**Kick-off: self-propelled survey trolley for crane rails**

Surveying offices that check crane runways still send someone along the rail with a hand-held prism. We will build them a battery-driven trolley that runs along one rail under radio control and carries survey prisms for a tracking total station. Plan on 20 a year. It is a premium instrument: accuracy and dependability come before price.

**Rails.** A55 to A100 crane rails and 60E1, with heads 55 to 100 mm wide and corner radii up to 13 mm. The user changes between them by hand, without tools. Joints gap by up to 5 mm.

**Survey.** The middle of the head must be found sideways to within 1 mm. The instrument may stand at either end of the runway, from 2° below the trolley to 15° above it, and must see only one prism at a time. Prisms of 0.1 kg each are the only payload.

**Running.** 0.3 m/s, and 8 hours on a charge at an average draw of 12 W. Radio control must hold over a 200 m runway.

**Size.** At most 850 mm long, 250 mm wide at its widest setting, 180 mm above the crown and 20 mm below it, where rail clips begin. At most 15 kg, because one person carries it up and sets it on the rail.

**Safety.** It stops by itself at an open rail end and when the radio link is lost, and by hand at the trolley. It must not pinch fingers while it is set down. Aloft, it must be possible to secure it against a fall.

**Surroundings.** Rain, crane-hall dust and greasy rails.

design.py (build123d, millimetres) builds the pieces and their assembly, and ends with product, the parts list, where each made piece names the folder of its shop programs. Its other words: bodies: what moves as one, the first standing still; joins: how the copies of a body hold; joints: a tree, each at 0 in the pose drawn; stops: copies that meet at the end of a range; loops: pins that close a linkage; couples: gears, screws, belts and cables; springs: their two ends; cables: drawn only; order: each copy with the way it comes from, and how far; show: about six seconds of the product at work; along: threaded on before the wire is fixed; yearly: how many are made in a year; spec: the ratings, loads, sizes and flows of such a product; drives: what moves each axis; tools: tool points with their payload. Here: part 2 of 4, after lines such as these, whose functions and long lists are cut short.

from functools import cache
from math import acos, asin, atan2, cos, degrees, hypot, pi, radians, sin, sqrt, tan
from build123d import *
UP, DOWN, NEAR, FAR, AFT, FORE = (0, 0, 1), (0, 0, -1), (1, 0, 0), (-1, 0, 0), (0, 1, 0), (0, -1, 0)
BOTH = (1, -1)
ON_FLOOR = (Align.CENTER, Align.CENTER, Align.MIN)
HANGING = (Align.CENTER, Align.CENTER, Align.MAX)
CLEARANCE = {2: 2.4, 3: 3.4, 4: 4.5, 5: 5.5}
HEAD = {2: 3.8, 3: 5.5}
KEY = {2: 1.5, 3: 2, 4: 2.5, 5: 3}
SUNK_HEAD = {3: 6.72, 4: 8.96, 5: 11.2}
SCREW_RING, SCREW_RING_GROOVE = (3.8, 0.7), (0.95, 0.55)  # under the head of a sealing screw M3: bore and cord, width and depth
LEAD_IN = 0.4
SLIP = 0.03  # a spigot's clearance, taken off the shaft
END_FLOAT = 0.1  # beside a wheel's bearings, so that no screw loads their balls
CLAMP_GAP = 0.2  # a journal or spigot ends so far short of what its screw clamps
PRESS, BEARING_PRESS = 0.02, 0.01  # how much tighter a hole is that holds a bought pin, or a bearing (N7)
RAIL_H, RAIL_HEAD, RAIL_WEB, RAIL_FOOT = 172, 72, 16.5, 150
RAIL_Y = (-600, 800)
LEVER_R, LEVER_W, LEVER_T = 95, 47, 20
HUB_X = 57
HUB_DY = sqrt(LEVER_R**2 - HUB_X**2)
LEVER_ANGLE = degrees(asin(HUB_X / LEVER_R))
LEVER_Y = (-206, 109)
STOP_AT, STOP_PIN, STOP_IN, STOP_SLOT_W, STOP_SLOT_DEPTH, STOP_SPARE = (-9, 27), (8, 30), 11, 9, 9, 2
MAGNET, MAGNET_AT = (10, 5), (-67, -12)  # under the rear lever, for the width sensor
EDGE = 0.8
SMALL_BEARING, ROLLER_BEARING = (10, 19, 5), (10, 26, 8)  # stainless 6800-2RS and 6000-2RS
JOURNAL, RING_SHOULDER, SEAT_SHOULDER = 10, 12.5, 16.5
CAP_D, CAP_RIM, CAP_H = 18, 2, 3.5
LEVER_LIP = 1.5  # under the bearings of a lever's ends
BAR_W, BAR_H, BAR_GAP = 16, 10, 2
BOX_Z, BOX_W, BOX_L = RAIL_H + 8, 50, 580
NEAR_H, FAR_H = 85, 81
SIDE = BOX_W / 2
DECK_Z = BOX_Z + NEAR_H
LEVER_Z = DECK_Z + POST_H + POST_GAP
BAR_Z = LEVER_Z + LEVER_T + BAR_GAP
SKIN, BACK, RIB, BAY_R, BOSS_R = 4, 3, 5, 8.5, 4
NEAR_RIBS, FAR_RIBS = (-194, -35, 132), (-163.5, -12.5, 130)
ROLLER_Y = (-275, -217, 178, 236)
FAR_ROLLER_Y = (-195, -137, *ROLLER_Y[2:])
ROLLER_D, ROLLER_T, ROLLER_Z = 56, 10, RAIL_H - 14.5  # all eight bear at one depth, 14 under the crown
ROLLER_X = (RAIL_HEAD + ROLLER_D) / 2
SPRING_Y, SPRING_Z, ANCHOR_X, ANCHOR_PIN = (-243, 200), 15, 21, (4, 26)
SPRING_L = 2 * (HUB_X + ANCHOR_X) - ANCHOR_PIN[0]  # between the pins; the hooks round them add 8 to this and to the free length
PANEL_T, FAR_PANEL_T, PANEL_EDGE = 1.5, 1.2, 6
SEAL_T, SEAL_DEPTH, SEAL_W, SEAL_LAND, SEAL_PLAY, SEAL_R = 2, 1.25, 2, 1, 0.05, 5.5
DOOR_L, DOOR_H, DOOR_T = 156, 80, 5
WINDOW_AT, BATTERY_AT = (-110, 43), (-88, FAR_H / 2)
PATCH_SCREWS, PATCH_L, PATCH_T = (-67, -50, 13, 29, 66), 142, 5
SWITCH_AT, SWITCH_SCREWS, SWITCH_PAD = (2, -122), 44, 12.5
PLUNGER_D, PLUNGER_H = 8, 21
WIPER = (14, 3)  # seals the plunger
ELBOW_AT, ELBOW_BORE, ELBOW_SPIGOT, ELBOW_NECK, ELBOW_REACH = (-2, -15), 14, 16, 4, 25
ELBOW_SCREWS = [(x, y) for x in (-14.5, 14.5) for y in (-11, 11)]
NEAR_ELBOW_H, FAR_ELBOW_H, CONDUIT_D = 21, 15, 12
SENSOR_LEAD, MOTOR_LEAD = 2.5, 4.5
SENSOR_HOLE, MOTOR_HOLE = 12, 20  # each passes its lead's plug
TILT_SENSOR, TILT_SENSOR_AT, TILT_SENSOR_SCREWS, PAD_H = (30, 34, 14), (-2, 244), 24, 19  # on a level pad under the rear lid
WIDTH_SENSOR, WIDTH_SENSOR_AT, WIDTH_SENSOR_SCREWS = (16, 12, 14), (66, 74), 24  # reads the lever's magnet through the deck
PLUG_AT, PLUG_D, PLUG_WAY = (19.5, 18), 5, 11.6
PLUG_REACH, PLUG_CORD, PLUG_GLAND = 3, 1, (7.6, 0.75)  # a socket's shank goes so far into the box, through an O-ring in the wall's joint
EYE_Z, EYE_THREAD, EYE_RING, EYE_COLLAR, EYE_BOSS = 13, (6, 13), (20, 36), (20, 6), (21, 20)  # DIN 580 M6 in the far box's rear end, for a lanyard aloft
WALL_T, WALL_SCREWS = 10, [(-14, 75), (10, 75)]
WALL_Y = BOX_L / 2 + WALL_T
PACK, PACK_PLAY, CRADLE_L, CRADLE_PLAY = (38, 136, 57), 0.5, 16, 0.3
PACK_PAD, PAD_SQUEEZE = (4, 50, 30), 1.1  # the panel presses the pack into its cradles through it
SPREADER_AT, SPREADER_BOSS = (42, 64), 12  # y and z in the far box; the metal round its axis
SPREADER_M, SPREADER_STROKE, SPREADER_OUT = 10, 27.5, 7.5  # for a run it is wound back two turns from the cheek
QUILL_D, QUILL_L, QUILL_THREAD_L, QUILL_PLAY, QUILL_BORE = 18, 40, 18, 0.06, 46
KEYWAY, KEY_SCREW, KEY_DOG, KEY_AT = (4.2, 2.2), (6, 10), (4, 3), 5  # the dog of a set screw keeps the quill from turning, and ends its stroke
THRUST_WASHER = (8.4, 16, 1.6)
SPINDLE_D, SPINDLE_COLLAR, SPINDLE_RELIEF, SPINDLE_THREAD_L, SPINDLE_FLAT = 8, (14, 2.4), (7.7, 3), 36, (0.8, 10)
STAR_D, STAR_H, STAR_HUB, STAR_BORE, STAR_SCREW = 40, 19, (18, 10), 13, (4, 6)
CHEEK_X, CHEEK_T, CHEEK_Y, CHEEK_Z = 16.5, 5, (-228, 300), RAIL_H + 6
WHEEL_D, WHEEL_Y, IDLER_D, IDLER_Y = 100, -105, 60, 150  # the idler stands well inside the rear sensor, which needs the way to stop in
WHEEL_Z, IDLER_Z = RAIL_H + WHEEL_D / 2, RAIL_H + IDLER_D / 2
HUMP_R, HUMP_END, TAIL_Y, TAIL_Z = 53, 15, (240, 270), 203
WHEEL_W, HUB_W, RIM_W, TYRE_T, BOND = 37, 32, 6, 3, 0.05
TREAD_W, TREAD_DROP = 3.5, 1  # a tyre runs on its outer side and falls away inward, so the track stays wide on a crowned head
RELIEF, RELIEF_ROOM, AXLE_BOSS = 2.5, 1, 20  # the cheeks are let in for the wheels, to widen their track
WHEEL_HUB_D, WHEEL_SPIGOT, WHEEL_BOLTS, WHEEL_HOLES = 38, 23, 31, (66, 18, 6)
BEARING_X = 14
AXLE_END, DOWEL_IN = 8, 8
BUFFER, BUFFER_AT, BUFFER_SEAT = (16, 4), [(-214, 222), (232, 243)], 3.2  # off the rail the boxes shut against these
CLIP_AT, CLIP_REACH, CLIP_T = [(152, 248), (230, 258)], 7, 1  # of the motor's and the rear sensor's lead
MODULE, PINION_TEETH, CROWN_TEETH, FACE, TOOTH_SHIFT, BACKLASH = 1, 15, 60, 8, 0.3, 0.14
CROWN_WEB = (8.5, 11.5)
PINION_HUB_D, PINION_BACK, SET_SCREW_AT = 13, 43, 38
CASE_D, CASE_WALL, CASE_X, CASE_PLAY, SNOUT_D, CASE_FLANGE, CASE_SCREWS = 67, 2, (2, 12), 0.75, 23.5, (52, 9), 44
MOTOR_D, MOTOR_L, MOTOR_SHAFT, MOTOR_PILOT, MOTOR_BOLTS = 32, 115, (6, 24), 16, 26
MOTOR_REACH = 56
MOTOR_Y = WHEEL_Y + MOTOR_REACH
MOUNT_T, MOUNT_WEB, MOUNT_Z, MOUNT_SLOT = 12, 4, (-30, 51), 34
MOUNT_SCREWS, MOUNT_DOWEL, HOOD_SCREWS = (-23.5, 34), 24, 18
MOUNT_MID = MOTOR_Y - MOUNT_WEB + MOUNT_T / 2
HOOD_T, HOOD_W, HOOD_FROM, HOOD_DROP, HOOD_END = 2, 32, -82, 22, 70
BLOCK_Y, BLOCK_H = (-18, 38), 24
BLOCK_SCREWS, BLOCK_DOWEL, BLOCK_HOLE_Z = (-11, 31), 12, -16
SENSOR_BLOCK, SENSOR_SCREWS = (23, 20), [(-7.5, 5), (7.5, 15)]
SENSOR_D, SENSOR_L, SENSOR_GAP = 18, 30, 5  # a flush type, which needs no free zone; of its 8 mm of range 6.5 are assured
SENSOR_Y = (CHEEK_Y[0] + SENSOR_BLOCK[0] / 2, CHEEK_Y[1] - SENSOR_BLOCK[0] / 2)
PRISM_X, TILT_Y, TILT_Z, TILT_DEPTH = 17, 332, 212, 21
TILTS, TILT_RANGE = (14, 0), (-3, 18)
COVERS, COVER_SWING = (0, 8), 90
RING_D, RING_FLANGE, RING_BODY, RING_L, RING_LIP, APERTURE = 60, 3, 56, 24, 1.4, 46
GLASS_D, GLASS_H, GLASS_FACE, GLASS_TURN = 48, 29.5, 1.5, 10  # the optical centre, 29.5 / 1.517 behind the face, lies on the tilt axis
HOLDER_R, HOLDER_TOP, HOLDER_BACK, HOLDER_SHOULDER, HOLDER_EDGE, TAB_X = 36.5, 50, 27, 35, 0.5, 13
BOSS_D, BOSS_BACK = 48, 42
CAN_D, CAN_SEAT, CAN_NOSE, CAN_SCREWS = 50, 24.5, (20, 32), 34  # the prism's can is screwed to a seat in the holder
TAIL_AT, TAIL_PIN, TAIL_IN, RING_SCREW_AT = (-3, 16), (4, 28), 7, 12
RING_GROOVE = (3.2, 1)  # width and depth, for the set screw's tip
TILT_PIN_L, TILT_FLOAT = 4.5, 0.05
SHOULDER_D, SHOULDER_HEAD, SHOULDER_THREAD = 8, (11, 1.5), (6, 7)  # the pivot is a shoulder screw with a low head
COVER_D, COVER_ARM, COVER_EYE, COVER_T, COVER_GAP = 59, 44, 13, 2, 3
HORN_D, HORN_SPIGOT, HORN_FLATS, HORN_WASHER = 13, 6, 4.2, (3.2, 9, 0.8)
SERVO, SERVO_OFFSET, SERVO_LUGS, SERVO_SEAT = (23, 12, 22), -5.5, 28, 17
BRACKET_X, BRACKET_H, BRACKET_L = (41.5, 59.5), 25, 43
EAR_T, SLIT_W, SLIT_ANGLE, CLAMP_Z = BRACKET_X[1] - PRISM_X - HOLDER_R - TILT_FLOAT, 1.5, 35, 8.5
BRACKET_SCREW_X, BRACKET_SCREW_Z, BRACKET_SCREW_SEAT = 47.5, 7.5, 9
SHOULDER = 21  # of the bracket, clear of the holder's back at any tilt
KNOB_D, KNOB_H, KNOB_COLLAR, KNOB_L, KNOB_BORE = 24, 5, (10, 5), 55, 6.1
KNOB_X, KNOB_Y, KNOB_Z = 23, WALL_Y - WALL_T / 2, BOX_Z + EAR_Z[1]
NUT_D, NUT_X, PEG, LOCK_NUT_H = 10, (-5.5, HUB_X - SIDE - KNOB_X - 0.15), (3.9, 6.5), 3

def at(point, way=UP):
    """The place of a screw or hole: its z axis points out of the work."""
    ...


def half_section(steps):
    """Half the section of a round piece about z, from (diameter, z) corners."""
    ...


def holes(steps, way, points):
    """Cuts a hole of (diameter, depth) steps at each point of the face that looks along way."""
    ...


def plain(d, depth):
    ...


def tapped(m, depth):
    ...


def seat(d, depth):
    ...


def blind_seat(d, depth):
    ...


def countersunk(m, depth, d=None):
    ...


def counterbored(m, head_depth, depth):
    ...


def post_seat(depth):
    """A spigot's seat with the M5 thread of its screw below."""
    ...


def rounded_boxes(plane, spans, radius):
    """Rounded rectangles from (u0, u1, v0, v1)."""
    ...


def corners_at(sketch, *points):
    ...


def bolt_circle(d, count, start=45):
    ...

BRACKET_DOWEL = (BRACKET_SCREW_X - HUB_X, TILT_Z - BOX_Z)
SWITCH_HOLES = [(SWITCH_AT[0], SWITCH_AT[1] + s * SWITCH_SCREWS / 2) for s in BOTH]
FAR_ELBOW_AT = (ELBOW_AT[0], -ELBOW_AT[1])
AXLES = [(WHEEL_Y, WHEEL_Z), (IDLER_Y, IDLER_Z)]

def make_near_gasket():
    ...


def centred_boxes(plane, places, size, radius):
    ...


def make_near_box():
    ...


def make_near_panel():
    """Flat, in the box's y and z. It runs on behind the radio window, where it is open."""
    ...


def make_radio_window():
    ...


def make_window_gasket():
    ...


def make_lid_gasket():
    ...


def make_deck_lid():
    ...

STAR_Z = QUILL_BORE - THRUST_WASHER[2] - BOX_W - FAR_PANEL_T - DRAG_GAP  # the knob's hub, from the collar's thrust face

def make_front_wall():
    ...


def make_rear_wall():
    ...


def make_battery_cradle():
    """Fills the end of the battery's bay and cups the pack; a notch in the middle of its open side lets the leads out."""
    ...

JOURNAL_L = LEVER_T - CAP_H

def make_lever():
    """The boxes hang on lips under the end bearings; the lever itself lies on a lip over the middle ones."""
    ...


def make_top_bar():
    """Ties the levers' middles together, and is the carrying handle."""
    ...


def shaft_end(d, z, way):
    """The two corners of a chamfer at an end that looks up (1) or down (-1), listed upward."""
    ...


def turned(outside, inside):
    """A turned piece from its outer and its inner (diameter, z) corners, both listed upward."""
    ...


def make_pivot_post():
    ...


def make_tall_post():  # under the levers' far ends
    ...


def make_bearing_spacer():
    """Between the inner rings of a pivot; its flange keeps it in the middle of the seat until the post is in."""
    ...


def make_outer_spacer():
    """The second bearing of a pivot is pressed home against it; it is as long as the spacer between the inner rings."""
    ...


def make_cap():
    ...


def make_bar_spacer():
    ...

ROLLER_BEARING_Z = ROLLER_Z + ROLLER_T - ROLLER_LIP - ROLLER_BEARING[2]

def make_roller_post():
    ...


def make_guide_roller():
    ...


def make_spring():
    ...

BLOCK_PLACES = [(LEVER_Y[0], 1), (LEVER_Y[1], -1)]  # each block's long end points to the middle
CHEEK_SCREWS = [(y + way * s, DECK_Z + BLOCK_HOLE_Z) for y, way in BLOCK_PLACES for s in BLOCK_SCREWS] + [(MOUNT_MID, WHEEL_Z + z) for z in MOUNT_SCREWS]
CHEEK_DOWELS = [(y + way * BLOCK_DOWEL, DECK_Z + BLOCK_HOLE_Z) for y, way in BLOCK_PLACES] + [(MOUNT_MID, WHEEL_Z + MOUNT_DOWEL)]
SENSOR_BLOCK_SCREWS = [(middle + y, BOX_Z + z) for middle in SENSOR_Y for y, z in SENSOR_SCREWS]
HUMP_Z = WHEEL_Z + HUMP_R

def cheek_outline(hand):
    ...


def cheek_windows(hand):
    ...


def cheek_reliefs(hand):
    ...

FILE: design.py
def cheek(hand):
    """Drawn flat, outer face up, in the trolley's y and z."""
    with BuildPart() as plate:
        extrude(cheek_outline(1), CHEEK_T, dir=UP)
        extrude(cheek_windows(1), CHEEK_T, mode=Mode.SUBTRACT)
        extrude(cheek_reliefs(1), RELIEF, dir=UP, mode=Mode.SUBTRACT)
        holes(countersunk(4, CHEEK_T), UP, [(y, z, CHEEK_T) for y, z in CHEEK_SCREWS])
        holes(countersunk(3, CHEEK_T), UP, [(y, z, CHEEK_T) for y, z in SENSOR_BLOCK_SCREWS])
        holes(plain(BUFFER[0] + 0.5, BUFFER_SEAT), UP, [(y, z, CHEEK_T) for y, z in BUFFER_AT])
        holes(seat(4, CHEEK_T), DOWN, [(y, z, 0) for y, z in CHEEK_DOWELS])
        holes(seat(AXLE_END, CHEEK_T), DOWN, [(y, z, 0) for y, z in AXLES])
        if hand < 0:
            holes(plain(3, CHEEK_T), UP, [(y, z, CHEEK_T) for y, z in CLIP_AT])
            mirror(about=Plane.YZ, mode=Mode.REPLACE)
    return plate.part


def make_near_cheek():
    return cheek(1)


def make_far_cheek():
    return cheek(-1)


def side_holes(steps, places):
    for side, way in ((CHEEK_X, NEAR), (-CHEEK_X, FAR)):
        holes(steps, way, [(side, y, z) for y, z in places])


def block_outline():
    return rounded_boxes(Plane.XY, [(-CHEEK_X, CHEEK_X, *BLOCK_Y)], 1)


def make_pivot_block():
    with BuildPart() as block:
        extrude(block_outline(), -BLOCK_H)
        holes(blind_seat(STOP_PIN[0] - PRESS, STOP_IN), UP, [(*STOP_AT, 0)])
        holes([*post_seat(19), *tapped(5, 19)[2:]], UP, [(0, 0, 0)])
        side_holes(tapped(4, 9), [(y, BLOCK_HOLE_Z) for y in BLOCK_SCREWS])
        side_holes(blind_seat(4 - PRESS, DOWEL_IN), [(BLOCK_DOWEL, BLOCK_HOLE_Z)])
    return block.part


def sensor_block_outline():
    return rounded_boxes(Plane.XY, [(-CHEEK_X, CHEEK_X, -SENSOR_BLOCK[0] / 2, SENSOR_BLOCK[0] / 2)], 1)


def make_sensor_block():
    with BuildPart() as block:
        extrude(sensor_block_outline(), SENSOR_BLOCK[1])
        holes(plain(SENSOR_D, SENSOR_BLOCK[1]), UP, [(0, 0, SENSOR_BLOCK[1])])
        side_holes(tapped(3, 6), SENSOR_SCREWS)
    return block.part


def mount_outline():
    return rounded_boxes(Plane.XZ, [(-CHEEK_X, CHEEK_X, *MOUNT_Z)], 1)


def mount_slot():
    return rounded_boxes(Plane.XZ, [(-CHEEK_X - 9, CHEEK_X + 9, -MOUNT_SLOT / 2, MOUNT_SLOT / 2)], 7)


def make_motor_mount():
    """y starts at the face that the gearmotor stands on."""
    middle = MOUNT_MID - MOTOR_Y
    with BuildPart() as mount:
        extrude(mount_outline(), MOUNT_T - MOUNT_WEB, dir=AFT)
        extrude(mount_slot(), MOUNT_T, dir=AFT, mode=Mode.SUBTRACT)
        extrude(mount_outline(), MOUNT_WEB, dir=FORE)
        holes(seat(MOTOR_PILOT, MOUNT_WEB), AFT, [(0, 0, 0)])
        holes(countersunk(3, MOUNT_WEB), FORE, [(x, -MOUNT_WEB, z) for x, z in bolt_circle(MOTOR_BOLTS, 4)])
        side_holes(tapped(4, 9), [(middle, z) for z in MOUNT_SCREWS])
        side_holes(blind_seat(4 - PRESS, DOWEL_IN), [(middle, MOUNT_DOWEL)])
        holes(plain(CLEARANCE[3], MOUNT_T), FORE, [(0, -MOUNT_WEB, s * CASE_SCREWS / 2) for s in BOTH])
        holes(tapped(3, 7), UP, [(s * HOOD_SCREWS / 2, middle, MOUNT_Z[1]) for s in BOTH])
    return mount.part


def make_motor_hood():
    """Its origin lies under its front edge; behind the hump it steps down and runs on over the motor's end."""
    step, length = HUMP_END - HOOD_FROM, HOOD_END - HOOD_FROM
    with BuildPart() as hood:
        with BuildSketch(Plane.YZ) as section:
            Polygon((0, 0), (step - HOOD_T, 0), (step - HOOD_T, -HOOD_DROP), (length, -HOOD_DROP), (length, HOOD_T - HOOD_DROP), (step, HOOD_T - HOOD_DROP), (step, HOOD_T), (0, HOOD_T), align=None)
            fillet(corners_at(section, (step - HOOD_T, 0), (step, HOOD_T - HOOD_DROP)), HOOD_T)
            fillet(corners_at(section, (step, HOOD_T), (step - HOOD_T, -HOOD_DROP)), 2 * HOOD_T)
        extrude(amount=HOOD_W / 2, both=True)
        holes(plain(CLEARANCE[3], HOOD_T), UP, [(s * HOOD_SCREWS / 2, MOUNT_MID - HOOD_FROM, HOOD_T) for s in BOTH])
    return hood.part


def make_gear_case():
    """In the wheel's frame, x toward the motor. It holds the grease round both gears, and hub and disc close it with narrow gaps."""
    reach = MOTOR_REACH - MOUNT_WEB
    with BuildPart() as case:
        with Locations((0, 0, CASE_X[0])):
            Cylinder(CASE_D / 2, CASE_X[1] - CASE_X[0], align=ON_FLOOR)
        with BuildSketch(Plane.YZ.offset(reach)):
            Circle(SNOUT_D / 2)
        extrude(amount=-reach)
        with BuildSketch(Plane.YZ.offset(reach)):
            RectangleRounded(CASE_FLANGE[0], 10, 4)
        extrude(amount=-CASE_FLANGE[1])
        with Locations((0, 0, CASE_X[0] + CASE_WALL)):
            Cylinder(CASE_D / 2 - CASE_WALL, WHEEL_W, align=ON_FLOOR, mode=Mode.SUBTRACT)
        Cylinder(WHEEL_HUB_D / 2 + CASE_PLAY, WHEEL_W, mode=Mode.SUBTRACT)
        holes(seat(SNOUT_D - 2 * CASE_WALL, reach), NEAR, [(reach, 0, 0)])
        holes(plain(2.3, CASE_FLANGE[1]), NEAR, [(reach, s * CASE_SCREWS / 2, 0) for s in BOTH])
    return case.part


def rim_d(wheel_d):
    return wheel_d - 2 * TYRE_T


def tyre_profile(wheel_d):
    """z runs from the tyre's inner side outward."""
    return [(wheel_d - 2 * TREAD_DROP, 0), (wheel_d, RIM_W - TREAD_W), (wheel_d, RIM_W)], [(rim_d(wheel_d) + BOND, 0), (rim_d(wheel_d) + BOND, RIM_W)]


def make_drive_tyre():
    """A thin, hard band bonded to its rim; it gives 0.1 under the trolley."""
    return turned(*tyre_profile(WHEEL_D))


def make_idler_tyre():
    return turned(*tyre_profile(IDLER_D))


def wheel_bore():
    d, shoulder, end = SMALL_BEARING[1] - BEARING_PRESS, BEARING_X - SMALL_BEARING[2], HUB_W / 2
    half = [(SEAT_SHOULDER, shoulder), (d, shoulder), (d, end - LEAD_IN), (d + 2 * LEAD_IN, end), (WHEEL_SPIGOT, end), (WHEEL_SPIGOT, WHEEL_W / 2)]
    return [(d, -z) for d, z in half[::-1]] + half


def wheel_hub_profile():
    edge, rim = WHEEL_W / 2, rim_d(WHEEL_D)
    return ([(rim, -edge), (rim, RIM_W - edge), (WHEEL_HUB_D, RIM_W - edge), (WHEEL_HUB_D, CROWN_WEB[0]), (WHEEL_SPIGOT - SLIP, CROWN_WEB[0]), *shaft_end(WHEEL_SPIGOT - SLIP, HUB_W / 2, 1)],
            wheel_bore()[:-2])


def make_wheel_hub():
    with BuildPart() as hub:
        add(turned(*wheel_hub_profile()))
        holes(plain(WHEEL_HOLES[1], RIM_W), UP, [(x, y, RIM_W - WHEEL_W / 2) for x, y in bolt_circle(WHEEL_HOLES[0], WHEEL_HOLES[2], 0)])
        holes(tapped(3, 8), UP, [(x, y, CROWN_WEB[0]) for x, y in bolt_circle(WHEEL_BOLTS, 4)])
    return hub.part


def wheel_disc_profile():
    edge, rim, boss = WHEEL_W / 2, rim_d(WHEEL_D), WHEEL_HUB_D + 2
    return ([(boss, CROWN_WEB[1]), (boss, edge - RIM_W), (rim, edge - RIM_W), (rim, edge)],
            [(WHEEL_SPIGOT + 2 * LEAD_IN, CROWN_WEB[1]), (WHEEL_SPIGOT, CROWN_WEB[1] + LEAD_IN), (WHEEL_SPIGOT, edge)])


def make_wheel_disc():
    with BuildPart() as disc:
        add(turned(*wheel_disc_profile()))
        holes(countersunk(3, WHEEL_W / 2 - CROWN_WEB[1]), UP, [(x, y, WHEEL_W / 2) for x, y in bolt_circle(WHEEL_BOLTS, 4)])
    return disc.part


def idler_profile():
    edge, rim, waist = WHEEL_W / 2, rim_d(IDLER_D), 28
    return ([(rim, -edge), (rim, RIM_W - edge), (waist, RIM_W - edge), (waist, edge - RIM_W), (rim, edge - RIM_W), (rim, edge)], wheel_bore())


def make_idler():
    return turned(*idler_profile())


def axle_profile():
    shoulder, end = CHEEK_X - END_FLOAT / 2, CHEEK_X + CHEEK_T - 0.5
    half = [*shaft_end(JOURNAL, shoulder, 1), (AXLE_END - SLIP, shoulder), *shaft_end(AXLE_END - SLIP, end, 1)]
    return [(d, -z) for d, z in half[::-1]] + half, [(0, -end), (0, end)]


def make_axle():
    """Its ends lie in the cheeks' reamed holes, and its shoulders between them."""
    return turned(*axle_profile())


def axle_spacer_profile():
    length = CHEEK_X - BEARING_X - END_FLOAT
    return [(RING_SHOULDER, 0), (RING_SHOULDER, length)], [(JOURNAL + 0.1, 0), (JOURNAL + 0.1, length)]


def make_axle_spacer():
    return turned(*axle_spacer_profile())


# ---------------------------------------------------------------- prism units

CAN_HOLES = bolt_circle(CAN_SCREWS, 3, GLASS_TURN)
TAIL_HOLES = [(TAIL_AT[0], TAIL_AT[1] + s * TAIL_PIN[0]) for s in BOTH]
SERVO_HOLES = [SERVO_OFFSET + s * SERVO_LUGS / 2 for s in BOTH]


def holder_outline(hand):
    knee, top = (-HOLDER_R, 24), [(-25, HOLDER_TOP), (HOLDER_R, HOLDER_TOP)]
    with BuildSketch() as outline:
        with BuildLine():
            Polyline((-HOLDER_R, 0), knee, *top, (HOLDER_R, 0))
            ThreePointArc((HOLDER_R, 0), (0, -HOLDER_R), (-HOLDER_R, 0))
        make_face()
        fillet(corners_at(outline, knee), 20)
        fillet(corners_at(outline, *top), 3)
        if hand < 0:
            mirror(about=Plane.YZ, mode=Mode.REPLACE)
    return outline.sketch


def servo_recess(hand):
    return rounded_boxes(Plane.XY, [(hand * (-HOLDER_R - 6), hand * TAB_X, HOLDER_SHOULDER, HOLDER_TOP + 6)], 3.5)


def servo_notch(hand):
    return rounded_boxes(Plane.XY, [(hand * (SERVO_OFFSET - SERVO[0] / 2 - 0.3), hand * (SERVO_OFFSET + SERVO[0] / 2 + 0.3), HOLDER_SHOULDER, HOLDER_TOP + 6)], 3.2)


def holder_boss():
    with BuildSketch() as boss:
        Circle(BOSS_D / 2)
    return boss.sketch


def prism_holder(hand):
    with BuildPart() as holder:
        extrude(Pos(0, 0, -RING_FLANGE) * holder_outline(1), HOLDER_BACK - RING_FLANGE, dir=DOWN)
        chamfer(holder.faces().sort_by(Axis.Z)[-1].edges(), HOLDER_EDGE)
        extrude(Pos(0, 0, -HOLDER_BACK) * holder_boss(), BOSS_BACK - HOLDER_BACK, dir=DOWN)
        extrude(servo_recess(1), SERVO_SEAT, dir=DOWN, mode=Mode.SUBTRACT)
        extrude(servo_notch(1), HOLDER_BACK, dir=DOWN, mode=Mode.SUBTRACT)
        holes(seat(RING_BODY, CAN_SEAT - RING_FLANGE), UP, [(0, 0, -RING_FLANGE)])
        holes(seat(CAN_NOSE[0], CAN_NOSE[1] + 0.5 - CAN_SEAT), UP, [(0, 0, -CAN_SEAT)])
        holes(countersunk(3, BOSS_BACK - CAN_SEAT), DOWN, [(x, y, -BOSS_BACK) for x, y in CAN_HOLES])
        holes(tapped(2, 4.8), UP, [(x, COVER_ARM, -SERVO_SEAT) for x in SERVO_HOLES])
        holes(blind_seat(TAIL_PIN[0] - PRESS, TAIL_IN), DOWN, [(x, y, -BOSS_BACK) for x, y in TAIL_HOLES])
        holes(plain(SHOULDER_THREAD[0], HOLDER_R - RING_BODY / 2 + 0.5), NEAR, [(HOLDER_R, 0, -TILT_DEPTH)])
        holes(plain(3, HOLDER_R - RING_BODY / 2 + 0.5), FAR, [(-HOLDER_R, 0, -RING_SCREW_AT)])
        if hand < 0:
            mirror(about=Plane.YZ, mode=Mode.REPLACE)
    return holder.part


def make_front_holder():
    return prism_holder(1)


def make_rear_holder():
    return prism_holder(-1)


def ring_profile():
    body = RING_BODY - 0.1
    groove = [(body - 2 * RING_GROOVE[1] * sunk, side * RING_GROOVE[0] / 2 - RING_SCREW_AT) for sunk, side in ((0, -1), (1, -1), (1, 1), (0, 1))]
    return ([*shaft_end(body, -RING_L, -1), *groove, (body, -RING_FLANGE), (RING_D, -RING_FLANGE), (RING_D, -EDGE), (RING_D - 2 * EDGE, 0)],
            [(CAN_D + 1, -RING_L), (CAN_D + 0.2, LEAD_IN - RING_L), (CAN_D + 0.2, -RING_LIP), (APERTURE, -RING_LIP), (APERTURE, -1), (APERTURE + 2, 0)])


def make_prism_ring():
    return turned(*ring_profile())


def tilt_nut_profile():
    """z runs across the rail from the screw's axis; the peg points inward."""
    return [*shaft_end(PEG[0], NUT_X[0] - PEG[1], -1), (PEG[0], NUT_X[0]), (NUT_D, NUT_X[0]), *shaft_end(NUT_D, NUT_X[1], 1)], [(0, NUT_X[0] - PEG[1]), (0, NUT_X[1])]


def make_tilt_nut():
    with BuildPart() as nut:
        add(turned(*tilt_nut_profile()))
        holes(plain(6, NUT_D), NEAR, [(NUT_D / 2, 0, 0)])
    return nut.part


def horn_spigot(play=0.0):
    with BuildSketch() as spigot:
        Circle(HORN_SPIGOT / 2 + play)
        Rectangle(HORN_SPIGOT + 1, HORN_FLATS + 2 * play, mode=Mode.INTERSECT)
    return spigot.sketch


def make_cover():
    lean = asin((COVER_D - COVER_EYE) / 2 / COVER_ARM)
    eye, disc = [(x + d / 2 * sin(lean), d / 2 * cos(lean)) for x, d in ((0, COVER_EYE), (-COVER_ARM, COVER_D))]
    with BuildPart() as cover:
        with BuildSketch():
            with BuildLine():
                Line(eye, disc)
                ThreePointArc(disc, (-COVER_ARM - COVER_D / 2, 0), (disc[0], -disc[1]))
                Line((disc[0], -disc[1]), (eye[0], -eye[1]))
                ThreePointArc((eye[0], -eye[1]), (COVER_EYE / 2, 0), eye)
            make_face()
            add(horn_spigot(0.2), mode=Mode.SUBTRACT)
        extrude(amount=COVER_T, dir=UP)
    return cover.part


BRACKET_W = BRACKET_X[1] - BRACKET_X[0]
PIVOT_OUT = TILT_Y - WALL_Y
TILT_RECESS = (SHOULDER_HEAD[0] + 0.5, SHOULDER_HEAD[1] + TILT_FLOAT)  # the pivot's head lies flush in it, and keeps the prism on
SLIT_AT_CLAMP = PIVOT_OUT - CLAMP_Z * tan(radians(SLIT_ANGLE))


def bracket_outline(hand):
    return rounded_boxes(Plane.YZ, [(0, -hand * BRACKET_L, -BRACKET_H / 2, BRACKET_H / 2)], 1)


def bracket_step(hand):
    return rounded_boxes(Plane.YZ.offset(-EAR_T), [(-hand * SHOULDER, -hand * (BRACKET_L + 8), -BRACKET_H / 2 - 8, BRACKET_H / 2 + 8)], 7)


def slit_ends(hand):
    return (0, -hand * PIVOT_OUT, 0), (0, -hand * (PIVOT_OUT - BRACKET_H * 0.6 * tan(radians(SLIT_ANGLE))), BRACKET_H * 0.6)


def tilt_bracket(hand):
    """x starts at its outer face, y at the end wall, z at the tilt axis."""
    start, end = [point[1:] for point in slit_ends(1)]
    screw_x = BRACKET_SCREW_X - BRACKET_X[1]
    with BuildPart() as bracket:
        extrude(bracket_outline(1), BRACKET_W, dir=FAR)
        extrude(bracket_step(1), BRACKET_W, dir=FAR, mode=Mode.SUBTRACT)
        holes([*plain(*TILT_RECESS), *[(d, TILT_RECESS[1] + depth) for d, depth in seat(SHOULDER_D, EAR_T - TILT_RECESS[1])]], NEAR, [(0, -PIVOT_OUT, 0)])
        with BuildSketch(Plane.YZ):
            SlotCenterPoint(((start[0] + end[0]) / 2, end[1] / 2), end, SLIT_W)
        extrude(amount=EAR_T, dir=FAR, mode=Mode.SUBTRACT)
        holes(counterbored(3, SHOULDER - BRACKET_SCREW_SEAT, SHOULDER), FORE, [(screw_x, -SHOULDER, s * BRACKET_SCREW_Z) for s in BOTH])
        holes(blind_seat(3, 5.5), AFT, [(screw_x, 0, 0)])
        holes([*plain(CLEARANCE[3], BRACKET_L - SLIT_AT_CLAMP), (3, BRACKET_L - SLIT_AT_CLAMP), *tapped(3, 26)[1:]], FORE, [(-EAR_T / 2, -BRACKET_L, CLAMP_Z)])
        if hand < 0:
            mirror(about=Plane.XZ, mode=Mode.REPLACE)
    return bracket.part


def make_front_bracket():
    return tilt_bracket(1)


def make_rear_bracket():
    return tilt_bracket(-1)


# ---------------------------------------------------------------- bought parts

def make_rail():
    head, web, foot = RAIL_HEAD / 2, RAIL_WEB / 2, RAIL_FOOT / 2
    half = [(foot, 0), (foot, 11.5), (34, 14.5), (web, 31.5), (web, 121), (head, 132), (head, RAIL_H)]
    with BuildPart() as rail:
        with BuildSketch(Plane.XZ) as section:
            Polygon(*half, *[(-x, z) for x, z in half[::-1]], align=None)
            for (x, z), radius in zip(half[1:], (4, 40, 20, 14, 3, 10)):
                fillet(corners_at(section, (x, z), (-x, z)), radius)
        extrude(amount=RAIL_Y[1] - RAIL_Y[0], dir=AFT)
    return rail.part


def screw(m, length, head):
    """head: the (diameter, z) corners above the shank."""
    top = head[-1][1]
    with BuildPart() as body:
        revolve(half_section([(0, -length), (0.8 * m, -length), (m, 0.1 * m - length), *head, (0, top)]), Axis.Z)
        with BuildSketch(Plane.XY.offset(top)):
            RegularPolygon(min(KEY[m], head[-1][0] * 0.7) / 2, 6, major_radius=False)
        extrude(amount=-0.4 * m, mode=Mode.SUBTRACT)
    return body.part


@cache
def make_cap_screw(m, length):
    return screw(m, length, [(m, 0), (HEAD[m], 0), (HEAD[m], 0.9 * m), (0.9 * HEAD[m], m)])


@cache
def make_sunk_screw(m, length):
    return screw(m, length, [(m, (m - SUNK_HEAD[m]) / 2), (SUNK_HEAD[m], 0)])


@cache
def make_button_screw(length):
    return screw(3, length, [(3, 0), (5.7, 0), (5.7, 0.25), (4.8, 1.0), (2.9, 1.65)])


@cache
def make_set_screw(length, m=3):
    return screw(m, length, [(m, 0)])


def ring_seat():
    """The middle of the O-ring under a sealing screw's head, as radius and z; the countersink squeezes it by a fifth."""
    radius, sunk = sum(SCREW_RING) / 2, SCREW_RING_GROOVE[1] - SCREW_RING[1] / 2
    return radius, radius - SUNK_HEAD[3] / 2 + sunk * sqrt(2)


@cache
def make_sealing_screw(length):
    (radius, z), (width, depth) = ring_seat(), SCREW_RING_GROOVE
    along, out = Vector(1, 1).normalized() * width / 2, Vector(1, -1).normalized() * depth
    floor = Vector(radius, z) - out * (SCREW_RING[1] / 2 / depth)
    groove = [(2 * p.X, p.Y) for p in (floor - along + out, floor - along, floor + along, floor + along + out)]
    return screw(3, length, [(3, (3 - SUNK_HEAD[3]) / 2), *groove, (SUNK_HEAD[3], 0)])


def make_key_screw():
    (m, length), (dog, height) = KEY_SCREW, KEY_DOG
    with BuildPart() as body:
        add(turned([(dog, -length), (dog, height - length), *shaft_end(m, height - length, -1), *shaft_end(m, 0, 1)], [(0, -length), (0, 0)]))
        with BuildSketch():
            RegularPolygon(1.5, 6, major_radius=False)
        extrude(amount=-3, mode=Mode.SUBTRACT)
    return body.part


def make_star_knob():
    """z starts at its hub's face."""
    hub, neck = STAR_HUB
    with BuildPart() as knob:
        with BuildSketch(Plane.XY.offset(neck)) as star:
            Circle(STAR_D / 2)
            with PolarLocations(STAR_D / 2 + 3, 7):
                Circle(6.5, mode=Mode.SUBTRACT)
            fillet(star.vertices(), 2.5)
        extrude(amount=STAR_H - neck)
        fillet(knob.faces().sort_by(Axis.Z)[-1].edges(), 1.5)
        Cylinder(hub / 2, neck, align=ON_FLOOR)
        holes(seat(SPINDLE_D, STAR_BORE), DOWN, [(0, 0, 0)])
        holes(plain(STAR_SCREW[0], hub / 2), NEAR, [(hub / 2, 0, neck / 2 + 1)])
    return knob.part


def make_eye_bolt():
    (m, length), (bore, outside), (collar, height) = EYE_THREAD, EYE_RING, EYE_COLLAR
    with BuildPart() as eye:
        add(turned([*shaft_end(m, -length, -1), (m, 0), (collar, 0), (collar, height / 2), (collar - height, height)], [(0, -length), (0, height)]))
        with Locations(Location((0, 0, outside / 2 + 0.5), (0, 90, 0))):
            Torus((bore + outside) / 4, (outside - bore) / 4)
    return eye.part


@cache
def make_dowel(d, length):
    return turned([*shaft_end(d, 0, -1), *shaft_end(d, length, 1)], [(0, 0), (0, length)])


@cache
def make_ring(bore, outside, width):
    return turned([(outside, 0), (outside, width)], [(bore, 0), (bore, width)])


@cache
def make_outer_ring(bore, outside, width):
    edge = 0.3
    return turned([(outside - 2 * edge, 0), (outside, edge), (outside, width - edge), (outside - 2 * edge, width)], [(bore, 0), (bore, width)])


@cache
def make_nut(m, flats, height):
    with BuildPart() as nut:
        with BuildSketch():
            RegularPolygon(flats / 2, 6, major_radius=False)
            Circle(m / 2, mode=Mode.SUBTRACT)
        extrude(amount=height)
    return nut.part


@cache
def make_o_ring(outside, cord):
    with BuildPart() as ring:
        Torus((outside - cord) / 2, cord / 2)
    return ring.part


def make_shoulder_screw(length):
    """z starts where its shoulder seats."""
    (head, height), (m, depth), d = SHOULDER_HEAD, SHOULDER_THREAD, SHOULDER_D - SLIP
    with BuildPart() as body:
        add(turned([*shaft_end(m, -depth, -1), (m, 0), (d, 0), (d, length), (head, length), *shaft_end(head, length + height, 1)], [(0, -depth), (0, length + height)]))
        with BuildSketch(Plane.XY.offset(length + height)):
            RegularPolygon(2, 6, major_radius=False)
        extrude(amount=-3, mode=Mode.SUBTRACT)
    return body.part


@cache
def make_tapping_screw(length):
    return turned([(1.5, -length), (2.9, 1.5 - length), (2.9, 0), (5.5, 0), (5.5, 1.4), (3.6, 2.4)], [(0, -length), (0, 2.4)])


def make_buffer():
    return turned([(BUFFER[0] - 2.6, -BUFFER[1]), (BUFFER[0], 0)], [(0, -BUFFER[1]), (0, 0)])


def make_knurled_screw():
    """z starts under its collar."""
    d, height = KNOB_COLLAR
    with BuildPart() as knob:
        revolve(half_section([(0, -KNOB_L), *shaft_end(6, -KNOB_L, -1), (6, 0), (d, 0), (d, height), (KNOB_D, height), (KNOB_D, height + KNOB_H), (0, height + KNOB_H)]), Axis.Z)
        fillet(knob.edges().filter_by(GeomType.CIRCLE).group_by(SortBy.RADIUS)[-1], 1.2)
    return knob.part


def bevel_gear(teeth, mate, shift, blank):
    """A straight bevel gear whose cones meet at the origin; blank: its further (diameter, z) corners, from the heel round to the toe."""
    # Each flank is four flat facets on the involute
    cone, reach = atan2(teeth, mate), MODULE * hypot(teeth, mate) / 2
    along, across, toe = Vector(sin(cone), 0, cos(cone)), Vector(cos(cone), 0, -sin(cone)), 1 - FACE / reach
    pitch_r = reach * tan(cone)
    base_r, root, tip = pitch_r * cos(radians(20)), (shift - 1.2) * MODULE, (shift + 1) * MODULE
    involute = lambda r: tan(acos(min(base_r / r, 1))) - acos(min(base_r / r, 1))
    thickness = MODULE * (pi / 2 + 2 * shift * tan(radians(20))) - BACKLASH / 2
    flank = [(r, thickness / 2 / pitch_r + involute(pitch_r) - involute(r)) for r in (pitch_r + root - 0.3 + (tip - root + 0.3) * k / 4 for k in range(5))]
    heel = [along * reach + across * (r * cos(a) - pitch_r) + Vector(0, s * r * sin(a), 0) for s in BOTH for r, a in flank[::s]]
    on_root = lambda f: (2 * f * (along * reach + across * root).X, f * (along * reach + across * root).Z)
    with BuildPart() as gear:
        revolve(half_section([on_root(toe - 0.01), on_root(1.01), *blank]), Axis.Z)
        with PolarLocations(0, teeth):
            add(Solid.make_loft([Wire.make_polygon([p * f for p in heel]) for f in (1, toe)], ruled=True))
    return gear.part


def make_pinion():
    """The shaft's end meets the floor of its bore, which sets the mesh."""
    bore, floor = MOTOR_SHAFT[0], MOTOR_REACH - MOTOR_SHAFT[1]
    with BuildPart() as pinion:
        add(bevel_gear(PINION_TEETH, CROWN_TEETH, TOOTH_SHIFT, [(PINION_HUB_D, 31), (PINION_HUB_D, PINION_BACK), (bore, PINION_BACK), (bore, floor), (3, floor), (3, 22.1)]))
        holes(plain(3, 4.5), NEAR, [(PINION_HUB_D / 2, 0, SET_SCREW_AT)])
    return pinion.part


def make_crown_gear():
    back, front = CROWN_WEB[1], CROWN_WEB[0]
    with BuildPart() as crown:
        add(bevel_gear(CROWN_TEETH, PINION_TEETH, -TOOTH_SHIFT, [(MODULE * CROWN_TEETH, back), (WHEEL_SPIGOT, back), (WHEEL_SPIGOT, front), (WHEEL_HUB_D + 2, front)]))
        holes(plain(CLEARANCE[3], back - front), UP, [(x, y, back) for x, y in bolt_circle(WHEEL_BOLTS, 4)])
    return crown.part


def make_gearmotor():
    """Planetary stage, motor and encoder cap behind the face at z = 0."""
    with BuildPart() as case:
        revolve(half_section([(0, -MOTOR_L), (28, -MOTOR_L), (28, 14 - MOTOR_L), (30, 14 - MOTOR_L), (30, -37), (MOTOR_D, -37), (MOTOR_D, 0), (MOTOR_PILOT - SLIP, 0), (MOTOR_PILOT - SLIP, 2), (0, 2)]), Axis.Z)
        holes(plain(MOTOR_SHAFT[0] + 0.06, 14), UP, [(0, 0, 2)])
        holes(plain(3, 6), UP, [(x, y, 0) for x, y in bolt_circle(MOTOR_BOLTS, 4)])
    return case.part

def make_motor_shaft():
    d, length = MOTOR_SHAFT
    with BuildPart() as shaft:
        revolve(half_section([(0, -12), (d, -12), *shaft_end(d, length, 1), (0, length)]), Axis.Z)
        with Locations((d / 2, 0, length)):
            Box(1, d, 14, align=HANGING, mode=Mode.SUBTRACT)
    return shaft.part


def make_servo():
    """z starts at the seat of its lugs, on the output's axis."""
    length, width, height = SERVO
    with BuildPart() as case:
        with Locations((SERVO_OFFSET, 0, 6)):
            Box(length, width, height, align=HANGING)
        with Locations((SERVO_OFFSET, 0, 0)):
            Box(SERVO_LUGS + 4.5, width, 2, align=ON_FLOOR)
        Cylinder(width / 2 - 0.2, 10, align=ON_FLOOR)
        holes(plain(4.86, 8), UP, [(0, 0, 10)])
        holes(plain(CLEARANCE[2], 2), UP, [(x, 0, 2) for x in SERVO_HOLES])
    return case.part


def make_servo_horn():
    face = SERVO_SEAT + COVER_GAP
    with BuildPart() as horn:
        revolve(half_section([(0, 2), (4.8, 2), (4.8, 10.5), (HORN_D, 10.5), (HORN_D, face), (0, face)]), Axis.Z)
        extrude(Pos(0, 0, face) * horn_spigot(), COVER_T - CLAMP_GAP)
        holes(plain(3, 8), UP, [(0, 0, face + COVER_T - CLAMP_GAP)])
    return horn.part


def make_prism():
    """A corner cube in a round, its face at z = 0."""
    with BuildPart() as glass:
        Cylinder(GLASS_D / 2, GLASS_H, align=HANGING)
        for a in (radians(turn) for turn in range(GLASS_TURN, 360, 120)):
            split(bisect_by=Plane((0, 0, -GLASS_H), z_dir=(-sqrt(2) * cos(a), -sqrt(2) * sin(a), 1)))
    return glass.part


def make_prism_can():
    """The glass is potted in it; z starts at the ring's face."""
    nose, back = CAN_NOSE
    with BuildPart() as can:
        add(turned([*shaft_end(nose - SLIP, -back, -1), (nose - SLIP, -CAN_SEAT), *shaft_end(CAN_D, -CAN_SEAT, -1), (CAN_D, -GLASS_FACE)], [(0, -back), (0, -GLASS_FACE)]))
        add(Pos(0, 0, -GLASS_FACE) * make_prism(), mode=Mode.SUBTRACT)
        holes(plain(3, 9), DOWN, [(x, y, -CAN_SEAT) for x, y in CAN_HOLES])
    return can.part


def elbow(height):
    """A flanged conduit elbow whose mouth looks along -y and seals on the conduit."""
    bend = 11.5
    with BuildPart() as fitting:
        extrude(rounded_boxes(Plane.XY, [(-18, 18, -15, 15)], 4), 3)
        Cylinder(11, height - bend, align=ON_FLOOR)
        Cylinder(ELBOW_SPIGOT / 2 - 0.1, ELBOW_NECK, align=HANGING)
        for d, mode in ((22, Mode.ADD), (ELBOW_BORE, Mode.SUBTRACT)):
            with BuildSketch(Plane.XY.offset(height - bend)):
                Circle(d / 2)
            revolve(axis=Axis((0, -bend, height - bend), NEAR), revolution_arc=90, mode=mode)
        with BuildSketch(Plane.XZ.offset(bend)):
            with Locations((0, height)):
                Circle(11.4)
                Circle(CONDUIT_D / 2, mode=Mode.SUBTRACT)
        extrude(amount=ELBOW_REACH - bend)
        fillet(fitting.faces().sort_by(Axis.Y)[0].outer_wire().edges(), 2.5)
        with BuildSketch(Plane.XZ.offset(bend + 4)):  # the seam behind its union nut
            with Locations((0, height)):
                Circle(11.5)
                Circle(10.6, mode=Mode.SUBTRACT)
        extrude(amount=0.8, mode=Mode.SUBTRACT)
        holes(seat(ELBOW_BORE, height - bend + ELBOW_NECK), DOWN, [(0, 0, -ELBOW_NECK)])
        holes(plain(CLEARANCE[3], 3), UP, [(x, y, 3) for x, y in ELBOW_SCREWS])
    return fitting.part


def make_antenna():
    """A fixed stub; the height limit leaves it 87 above the deck."""
    return turned([(6, -8), (6, 0), (8, 0), (8, 2), (11, 2), (11, 14), (9.5, 16), (9.5, 54), (7.5, 55)], [(0, -8), (0, 55)])


def make_patch_antenna():
    with BuildPart() as patch:
        Box(PATCH_L, 16, PATCH_T, align=HANGING)
        holes(plain(3, PATCH_T), UP, [(y, 0, 0) for y in PATCH_SCREWS])
    return patch.part


def make_main_switch():
    """z starts under the deck's pad."""
    with BuildPart() as switch:
        Box(14, SWITCH_SCREWS + 8, 5, align=HANGING)
        Box(14, 26, 18, align=HANGING)
        holes(plain(PLUNGER_D + 0.06, 12), UP, [(0, 0, 0)])
        holes(plain(3, 5), UP, [(0, s * SWITCH_SCREWS / 2, 0) for s in BOTH])
    return switch.part


def make_plunger():
    top = SWITCH_PAD + PLUNGER_H
    return turned([(PLUNGER_D, -8), *shaft_end(PLUNGER_D, top, 1)], [(0, -8), (0, top)])


def make_charge_socket():
    """Its flap stands on a narrower foot, and slopes down from a round hinge."""
    with BuildPart() as socket:
        with BuildSketch(Plane.YZ) as flap:
            Polygon((-16, 11), (17, 11), (17, 13), (-6, 20), (-16, 20), align=None)
            fillet(corners_at(flap, (-16, 11), (-16, 20)), 4)
            fillet(corners_at(flap, (-6, 20)), 12)
        extrude(amount=8, both=True)
        chamfer(socket.faces().filter_by(Axis.X).edges(), 0.6)
        extrude(rounded_boxes(Plane.XY, [(-9, 9, -20, 18)], 3), 10)
        extrude(rounded_boxes(Plane.XY.offset(10), [(-6.5, 6.5, -11, 15)], 3), 2)
        Cylinder(6, 14, align=HANGING)
    return socket.part


def make_servo_socket():
    with BuildPart() as socket:
        Box(5.6, 11, 4, align=ON_FLOOR)
        Cylinder(PLUG_D / 2 - 0.05, WALL_T + PLUG_REACH, align=HANGING)
    return socket.part


def make_grommet(bore, hole):
    return turned([(hole + 4, -1.5), (hole + 4, 0), (hole, 0), (hole, BACK), (hole + 4, BACK), (hole + 4, BACK + 1.5)],
                  [(bore, -1.5), (bore, 0), (hole - 3, 0), (hole - 3, BACK + 1.5)])


def make_wiper():
    d, height = WIPER
    return turned([(d + 0.1, -height), (d + 0.1, 0)], [(PLUNGER_D + 2, -height), (PLUNGER_D - 0.4, -0.5), (PLUNGER_D - 0.4, 0)])


def make_clip(d):
    """An open clip whose loop runs along x, below its screw; a finger presses the lead in."""
    with BuildPart() as clip:
        extrude(rounded_boxes(Plane.XY, [(-4, 4, -CLIP_REACH - 0.6, 4)], 0.5), CLIP_T)
        with BuildSketch(Plane.YZ):
            with Locations((-CLIP_REACH, d / 2 + CLIP_T + 0.1)):
                Circle(d / 2 + CLIP_T)
                Circle(d / 2, mode=Mode.SUBTRACT)
                Rectangle(0.75 * d, d, align=(Align.CENTER, Align.MIN), mode=Mode.SUBTRACT)
        extrude(amount=3.5, both=True)
        holes(plain(CLEARANCE[3], CLIP_T), UP, [(0, 0, CLIP_T)])
    return clip.part


def make_inclinometer():
    with BuildPart() as sensor:
        extrude(centred_boxes(Plane.XY, [(0, 0)], TILT_SENSOR[:2], 3), TILT_SENSOR[2])
        holes(plain(CLEARANCE[3], TILT_SENSOR[2]), UP, [(0, s * TILT_SENSOR_SCREWS / 2, TILT_SENSOR[2]) for s in BOTH])
    return sensor.part


def make_width_sensor():
    with BuildPart() as sensor:
        extrude(centred_boxes(Plane.XY, [(0, 0)], (WIDTH_SENSOR_SCREWS + 8, 8), 2), 4)
        Box(*WIDTH_SENSOR, align=ON_FLOOR)
        holes(plain(CLEARANCE[3], 4), UP, [(s * WIDTH_SENSOR_SCREWS / 2, 0, 4) for s in BOTH])
    return sensor.part


def make_rail_sensor():
    return turned([*shaft_end(SENSOR_D, 0, -1), *shaft_end(SENSOR_D, SENSOR_L, 1)], [(0, 0), (0, SENSOR_L)])


def make_battery():
    with BuildPart() as pack:
        Box(*PACK)
        fillet(pack.edges().filter_by(Axis.Y), 9)
    return pack.part


def make_battery_pad():
    with BuildPart() as pad:
        Box(*PACK_PAD, align=(Align.MIN, Align.CENTER, Align.CENTER))
    return pad.part


def make_lamp():
    with BuildPart() as lamp:
        Cylinder(1.9, 1, align=ON_FLOOR)
        Cylinder(1.5, 3.66, align=ON_FLOOR)
        with Locations((0, 0, 3.66)):
            Sphere(1.49)
        with GridLocations(2.5, 0, 2, 1):
            Box(0.5, 0.5, 4, align=HANGING)
    return lamp.part


# ---------------------------------------------------------------- places

NEAR_BOX, FAR_BOX = Location((HUB_X, 0, BOX_Z)), Location((-HUB_X, 0, BOX_Z), (0, 0, 180))
LEVERS = [Location((0, y, LEVER_Z), (0, 0, LEVER_ANGLE - 90 + turn)) for y, turn in zip(LEVER_Y, (0, 180))]
PIVOTS = [(s * HUB_X, y - s * HUB_DY) for s in (1, -1, 0) for y in LEVER_Y]  # near, far, middle
ROLLERS = [(ROLLER_X, y) for y in ROLLER_Y] + [(-ROLLER_X, y) for y in FAR_ROLLER_Y]
WHEELS = [Plane((0, y, z), x_dir=AFT, z_dir=NEAR).location for y, z in AXLES]
MOTOR = Plane((0, MOTOR_Y, WHEEL_Z), x_dir=UP, z_dir=FORE).location
PINION = Plane((0, WHEEL_Y, WHEEL_Z), x_dir=UP, z_dir=AFT).location
PRISMS = [Location((PRISM_X, -hand * TILT_Y, TILT_Z), (0, 0, 90 - 90 * hand)) * Rot(90 - tilt, 0, 0) * Pos(0, 0, TILT_DEPTH) for hand, tilt in zip(BOTH, TILTS)]
SERVOS = [prism * Location((0, COVER_ARM, -SERVO_SEAT), (0, 0, 90 - 90 * hand)) for prism, hand in zip(PRISMS, BOTH)]
HORNS = [servo * Rot(0, 0, hand * shut) for servo, hand, shut in zip(SERVOS, BOTH, COVERS)]
CLIPS = [Plane((-CHEEK_X, y, z), x_dir=AFT, z_dir=NEAR).location for y, z in CLIP_AT]
ENDS = [(-1, FORE), (1, AFT)]
CANS = [prism * Rot(0, 0, (1 - hand) * (90 - GLASS_TURN)) for prism, hand in zip(PRISMS, BOTH)]
SPREADER = FAR_BOX * Plane((QUILL_BORE - THRUST_WASHER[2] - SIDE, *SPREADER_AT), x_dir=UP, z_dir=FAR).location  # at the collar's thrust face
QUILL = SPREADER * Pos(0, 0, SPINDLE_COLLAR[1] + SPREADER_OUT)
STAR = SPREADER * Location((0, 0, STAR_Z), (180, 0, 0))
ELBOWS = [NEAR_BOX * Pos(*ELBOW_AT, NEAR_H), FAR_BOX * Location((*FAR_ELBOW_AT, FAR_H), (0, 0, 180))]


def nut_z(tilt):
    """The height of a tilt nut whose peg lies between the tail pins."""
    return TILT_Z + (TAIL_AT[1] - (TILT_Y - KNOB_Y) * sin(radians(tilt))) / cos(radians(tilt))


LOCK_NUT_Z = (nut_z(TILT_RANGE[0]) + NUT_D / 2, nut_z(TILT_RANGE[1]) - NUT_D / 2 - LOCK_NUT_H)


def on_side(box, y, z, x=SIDE):
    """Flat pieces and screws on a box's open side."""
    return box * Plane((x, y, z), x_dir=AFT, z_dir=NEAR).location


def spot(place, x=0, y=0, z=0):
    return tuple((place * Pos(x, y, z)).position)


def sight(place):
    return tuple(Vector(spot(place, z=1)) - Vector(spot(place)))


if __name__ == "__main__":
    small_inner, small_outer = make_ring(10, 12.9, 5), make_outer_ring(13.4, 19, 5)
    roller_inner, roller_outer = make_ring(10, 15.1, 8), make_outer_ring(15.7, 26, 8)
    lever, pivot_post, tall_post, cap, bar_spacer = make_lever(), make_pivot_post(), make_tall_post(), make_cap(), make_bar_spacer()
    roller, roller_post, spring, deck_lid = make_guide_roller(), make_roller_post(), make_spring(), make_deck_lid()
    pivot_block, sensor_block, axle, axle_spacer = make_pivot_block(), make_sensor_block(), make_axle(), make_axle_spacer()
    prism, prism_ring, cover, servo, horn = make_prism(), make_prism_ring(), make_cover(), make_servo(), make_servo_horn()
    knob, grommet, cradle = make_knurled_screw(), make_grommet(SENSOR_LEAD, SENSOR_HOLE), make_battery_cradle()
    rail_sensor, servo_socket, bearing_spacer, outer_spacer = make_rail_sensor(), make_servo_socket(), make_bearing_spacer(), make_outer_spacer()
    gasket, buffer, drive_tyre, idler_tyre = make_lid_gasket(), make_buffer(), make_drive_tyre(), make_idler_tyre()
    prism_can, tilt_pin, tilt_nut = make_prism_can(), make_shoulder_screw(TILT_PIN_L), make_tilt_nut()
    screw_ring = make_o_ring(SCREW_RING[0] + 2 * SCREW_RING[1], SCREW_RING[1])
    antenna_screws = [on_side(NEAR_BOX, WINDOW_AT[0] + y, WINDOW_AT[1], SIDE + PANEL_T + DOOR_T) for y in PATCH_SCREWS]
    switch_screws = [NEAR_BOX * Pos(x, y, NEAR_H) for x, y in SWITCH_HOLES]
    rims = [Rot(turn, 0, 0) * Pos(0, 0, WHEEL_W / 2 - RIM_W) for turn in (0, 180)]
    pivot_bearings = [Pos(x, y, LEVER_Z + z) for x, y in PIVOTS for z in (LEVER_LIP, JOURNAL_L - SMALL_BEARING[2])]
    wheel_bearings = [wheel * Pos(0, 0, z) for wheel in WHEELS for z in (-BEARING_X, BEARING_X - SMALL_BEARING[2])]
    cheek_sides = [(-CHEEK_X - CHEEK_T, FAR), (CHEEK_X + CHEEK_T, NEAR)]
    bay_half = (FAR_RIBS[1] - FAR_RIBS[0] - RIB) / 2 - CRADLE_PLAY
    assembly = Compound(children=[
        Pos(0, RAIL_Y[0], 0) * make_rail(),  # Rail-1
        Plane((CHEEK_X, 0, 0), x_dir=AFT, z_dir=NEAR).location * make_near_cheek(),  # Near cheek-1
        Plane((-CHEEK_X, 0, 0), x_dir=FORE, z_dir=FAR).location * make_far_cheek(),  # Far cheek-1
        *[Location((0, y, DECK_Z), (0, 0, 90 - 90 * way)) * pivot_block for y, way in BLOCK_PLACES],  # Pivot block
        *[Pos(0, y, BOX_Z) * sensor_block for y in SENSOR_Y],  # Sensor block
        Pos(0, MOTOR_Y, WHEEL_Z) * make_motor_mount(),  # Motor mount-1
        Pos(0, HOOD_FROM, WHEEL_Z + MOUNT_Z[1]) * make_motor_hood(),  # Motor hood-1
        *[Pos(s * HOOD_SCREWS / 2, MOUNT_MID, HUMP_Z) * make_button_screw(8) for s in BOTH],  # Hood screw
        *[at((x, y, z), way) * make_sunk_screw(4, 12) for x, way in cheek_sides for y, z in CHEEK_SCREWS],  # Cheek screw
        *[at((x, y, z), way) * make_sunk_screw(3, 10) for x, way in cheek_sides for y, z in SENSOR_BLOCK_SCREWS],  # Block screw
        *[at((x - way[0] * BUFFER_SEAT, y, z), (-way[0], 0, 0)) * buffer for x, way in cheek_sides for y, z in BUFFER_AT],  # Buffer
        *[at((way[0] * (CHEEK_X - DOWEL_IN), y, z), way) * make_dowel(4, 12) for way in (FAR, NEAR) for y, z in CHEEK_DOWELS],  # Cheek dowel
        CLIPS[0] * make_clip(MOTOR_LEAD),  # Motor clip-1
        CLIPS[1] * make_clip(SENSOR_LEAD),  # Sensor clip-1
        *[place * Pos(0, 0, CLIP_T) * make_button_screw(6) for place in CLIPS],  # Clip screw
        *[Pos(0, y, RAIL_H + SENSOR_GAP) * rail_sensor for y in SENSOR_Y],  # Rail sensor
        *[Pos(0, y, BOX_Z + SENSOR_BLOCK[1]) * make_nut(SENSOR_D, 24, 4) for y in SENSOR_Y],  # Sensor nut
        *[wheel * axle for wheel in WHEELS],  # Axle
        *[wheel * Pos(0, 0, z) * axle_spacer for wheel in WHEELS for z in (END_FLOAT - CHEEK_X, BEARING_X)],  # Axle spacer
        *[place * small_inner for place in wheel_bearings],  # Wheel bearing inner
        *[place * small_outer for place in wheel_bearings],  # Wheel bearing outer
        WHEELS[0] * make_wheel_hub(),  # Wheel hub-1
        WHEELS[0] * make_wheel_disc(),  # Wheel disc-1
        WHEELS[0] * make_crown_gear(),  # Crown gear-1
        *[WHEELS[0] * Pos(x, y, WHEEL_W / 2) * make_sunk_screw(3, 16) for x, y in bolt_circle(WHEEL_BOLTS, 4)],  # Wheel screw
        *[WHEELS[0] * rim * drive_tyre for rim in rims],  # Drive tyre
        WHEELS[0] * make_gear_case(),  # Gear case-1
        *[at((0, MOUNT_MID + MOUNT_T / 2, WHEEL_Z + s * CASE_SCREWS / 2), AFT) * make_tapping_screw(19) for s in BOTH],  # Case screw
        WHEELS[1] * make_idler(),  # Idler-1
        *[WHEELS[1] * rim * idler_tyre for rim in rims],  # Idler tyre
        MOTOR * make_gearmotor(),  # Gearmotor-1
        MOTOR * Rot(0, 0, 90) * make_motor_shaft(),  # Motor shaft-1
        *[MOTOR * Pos(x, y, MOUNT_WEB) * make_sunk_screw(3, 8) for x, y in bolt_circle(MOTOR_BOLTS, 4)],  # Motor screw
        PINION * Rot(0, 0, -90) * make_pinion(),  # Pinion-1
        PINION * Rot(0, 0, -90) * at((PINION_HUB_D / 2, 0, SET_SCREW_AT), NEAR) * make_set_screw(4),  # Pinion screw-1
        *[place * lever for place in LEVERS],  # Lever
        *[Location((0, y, DECK_Z), (0, 0, 90 - 90 * way)) * Pos(*STOP_AT, -STOP_IN) * make_dowel(*STOP_PIN) for y, way in BLOCK_PLACES],  # Stop pin
        LEVERS[1] * Pos(*MAGNET_AT, 0) * make_dowel(*MAGNET),  # Magnet-1
        *[place * small_inner for place in pivot_bearings],  # Pivot bearing inner
        *[place * small_outer for place in pivot_bearings],  # Pivot bearing outer
        *[Pos(x, y, LEVER_Z + LEVER_LIP + SMALL_BEARING[2]) * bearing_spacer for x, y in PIVOTS],  # Bearing spacer
        *[Pos(x, y, LEVER_Z + LEVER_LIP + SMALL_BEARING[2]) * outer_spacer for x, y in PIVOTS],  # Outer spacer
        *[Pos(x, y, DECK_Z) * pivot_post for x, y in PIVOTS[:2] + PIVOTS[4:]],  # Pivot post
        *[Pos(x, y, BOX_Z + FAR_H) * tall_post for x, y in PIVOTS[2:4]],  # Tall post
        *[Pos(x, y, LEVER_Z + JOURNAL_L) * cap for x, y in PIVOTS[:4]],  # Pivot cap
        *[Pos(x, y, LEVER_Z + LEVER_T) * make_sunk_screw(5, 45) for x, y in PIVOTS[:4]],  # Pivot screw
        *[Pos(x, y, LEVER_Z + JOURNAL_L) * bar_spacer for x, y in PIVOTS[4:]],  # Bar spacer
        Location((0, sum(LEVER_Y) / 2, BAR_Z), (0, 0, 90)) * make_top_bar(),  # Top bar-1
        *[Pos(x, y, BAR_Z + BAR_H) * make_sunk_screw(5, 60) for x, y in PIVOTS[4:]],  # Bar screw
        *[at((-SPRING_L / 2, y, BOX_Z + SPRING_Z), NEAR) * spring for y in SPRING_Y],  # Spring
        *[at((s * (HUB_X + ANCHOR_X), y - ANCHOR_PIN[1] / 2, BOX_Z + SPRING_Z), AFT) * make_dowel(*ANCHOR_PIN) for s in BOTH for y in SPRING_Y],  # Anchor pin
        *[Pos(x, y, ROLLER_Z) * roller for x, y in ROLLERS],  # Guide roller
        *[Pos(x, y, ROLLER_BEARING_Z) * roller_post for x, y in ROLLERS],  # Roller post
        *[Pos(x, y, ROLLER_BEARING_Z) * roller_inner for x, y in ROLLERS],  # Roller bearing inner
        *[Pos(x, y, ROLLER_BEARING_Z) * roller_outer for x, y in ROLLERS],  # Roller bearing outer
        *[at((x, y, ROLLER_BEARING_Z), DOWN) * cap for x, y in ROLLERS],  # Roller cap
        *[at((x, y, ROLLER_BEARING_Z - CAP_H), DOWN) * make_sunk_screw(5, 35) for x, y in ROLLERS],  # Roller screw
        NEAR_BOX * make_near_box(),  # Near box-1
        Plane((HUB_X, -BOX_L / 2, BOX_Z), x_dir=NEAR, z_dir=FORE).location * make_front_wall(),  # Front wall-1
        Plane((HUB_X, BOX_L / 2, BOX_Z), x_dir=FAR, z_dir=AFT).location * make_rear_wall(),  # Rear wall-1
        *[NEAR_BOX * at((x, s * (WALL_Y - 3.5), z), way) * make_cap_screw(3, 12) for s, way in ENDS for x, z in WALL_SCREWS],  # Wall screw
        *[NEAR_BOX * at((BRACKET_DOWEL[0], s * (BOX_L / 2 - 5), BRACKET_DOWEL[1]), way) * make_dowel(3, 20) for s, way in ENDS],  # Wall dowel
        *[NEAR_BOX * at((PLUG_AT[0], s * (BOX_L + PLUG_GLAND[1]) / 2, PLUG_AT[1]), way) * make_o_ring(PLUG_D + 2 * PLUG_CORD, PLUG_CORD) for s, way in ENDS],  # Wall seal
        on_side(NEAR_BOX, 0, 0, SIDE - SEAL_DEPTH) * make_near_gasket(),  # Near gasket-1
        on_side(NEAR_BOX, 0, 0) * make_near_panel(),  # Near panel-1
        on_side(NEAR_BOX, *WINDOW_AT, SIDE + PANEL_T) * make_window_gasket(),  # Window gasket-1
        on_side(NEAR_BOX, *WINDOW_AT, SIDE + PANEL_T) * make_radio_window(),  # Radio window-1
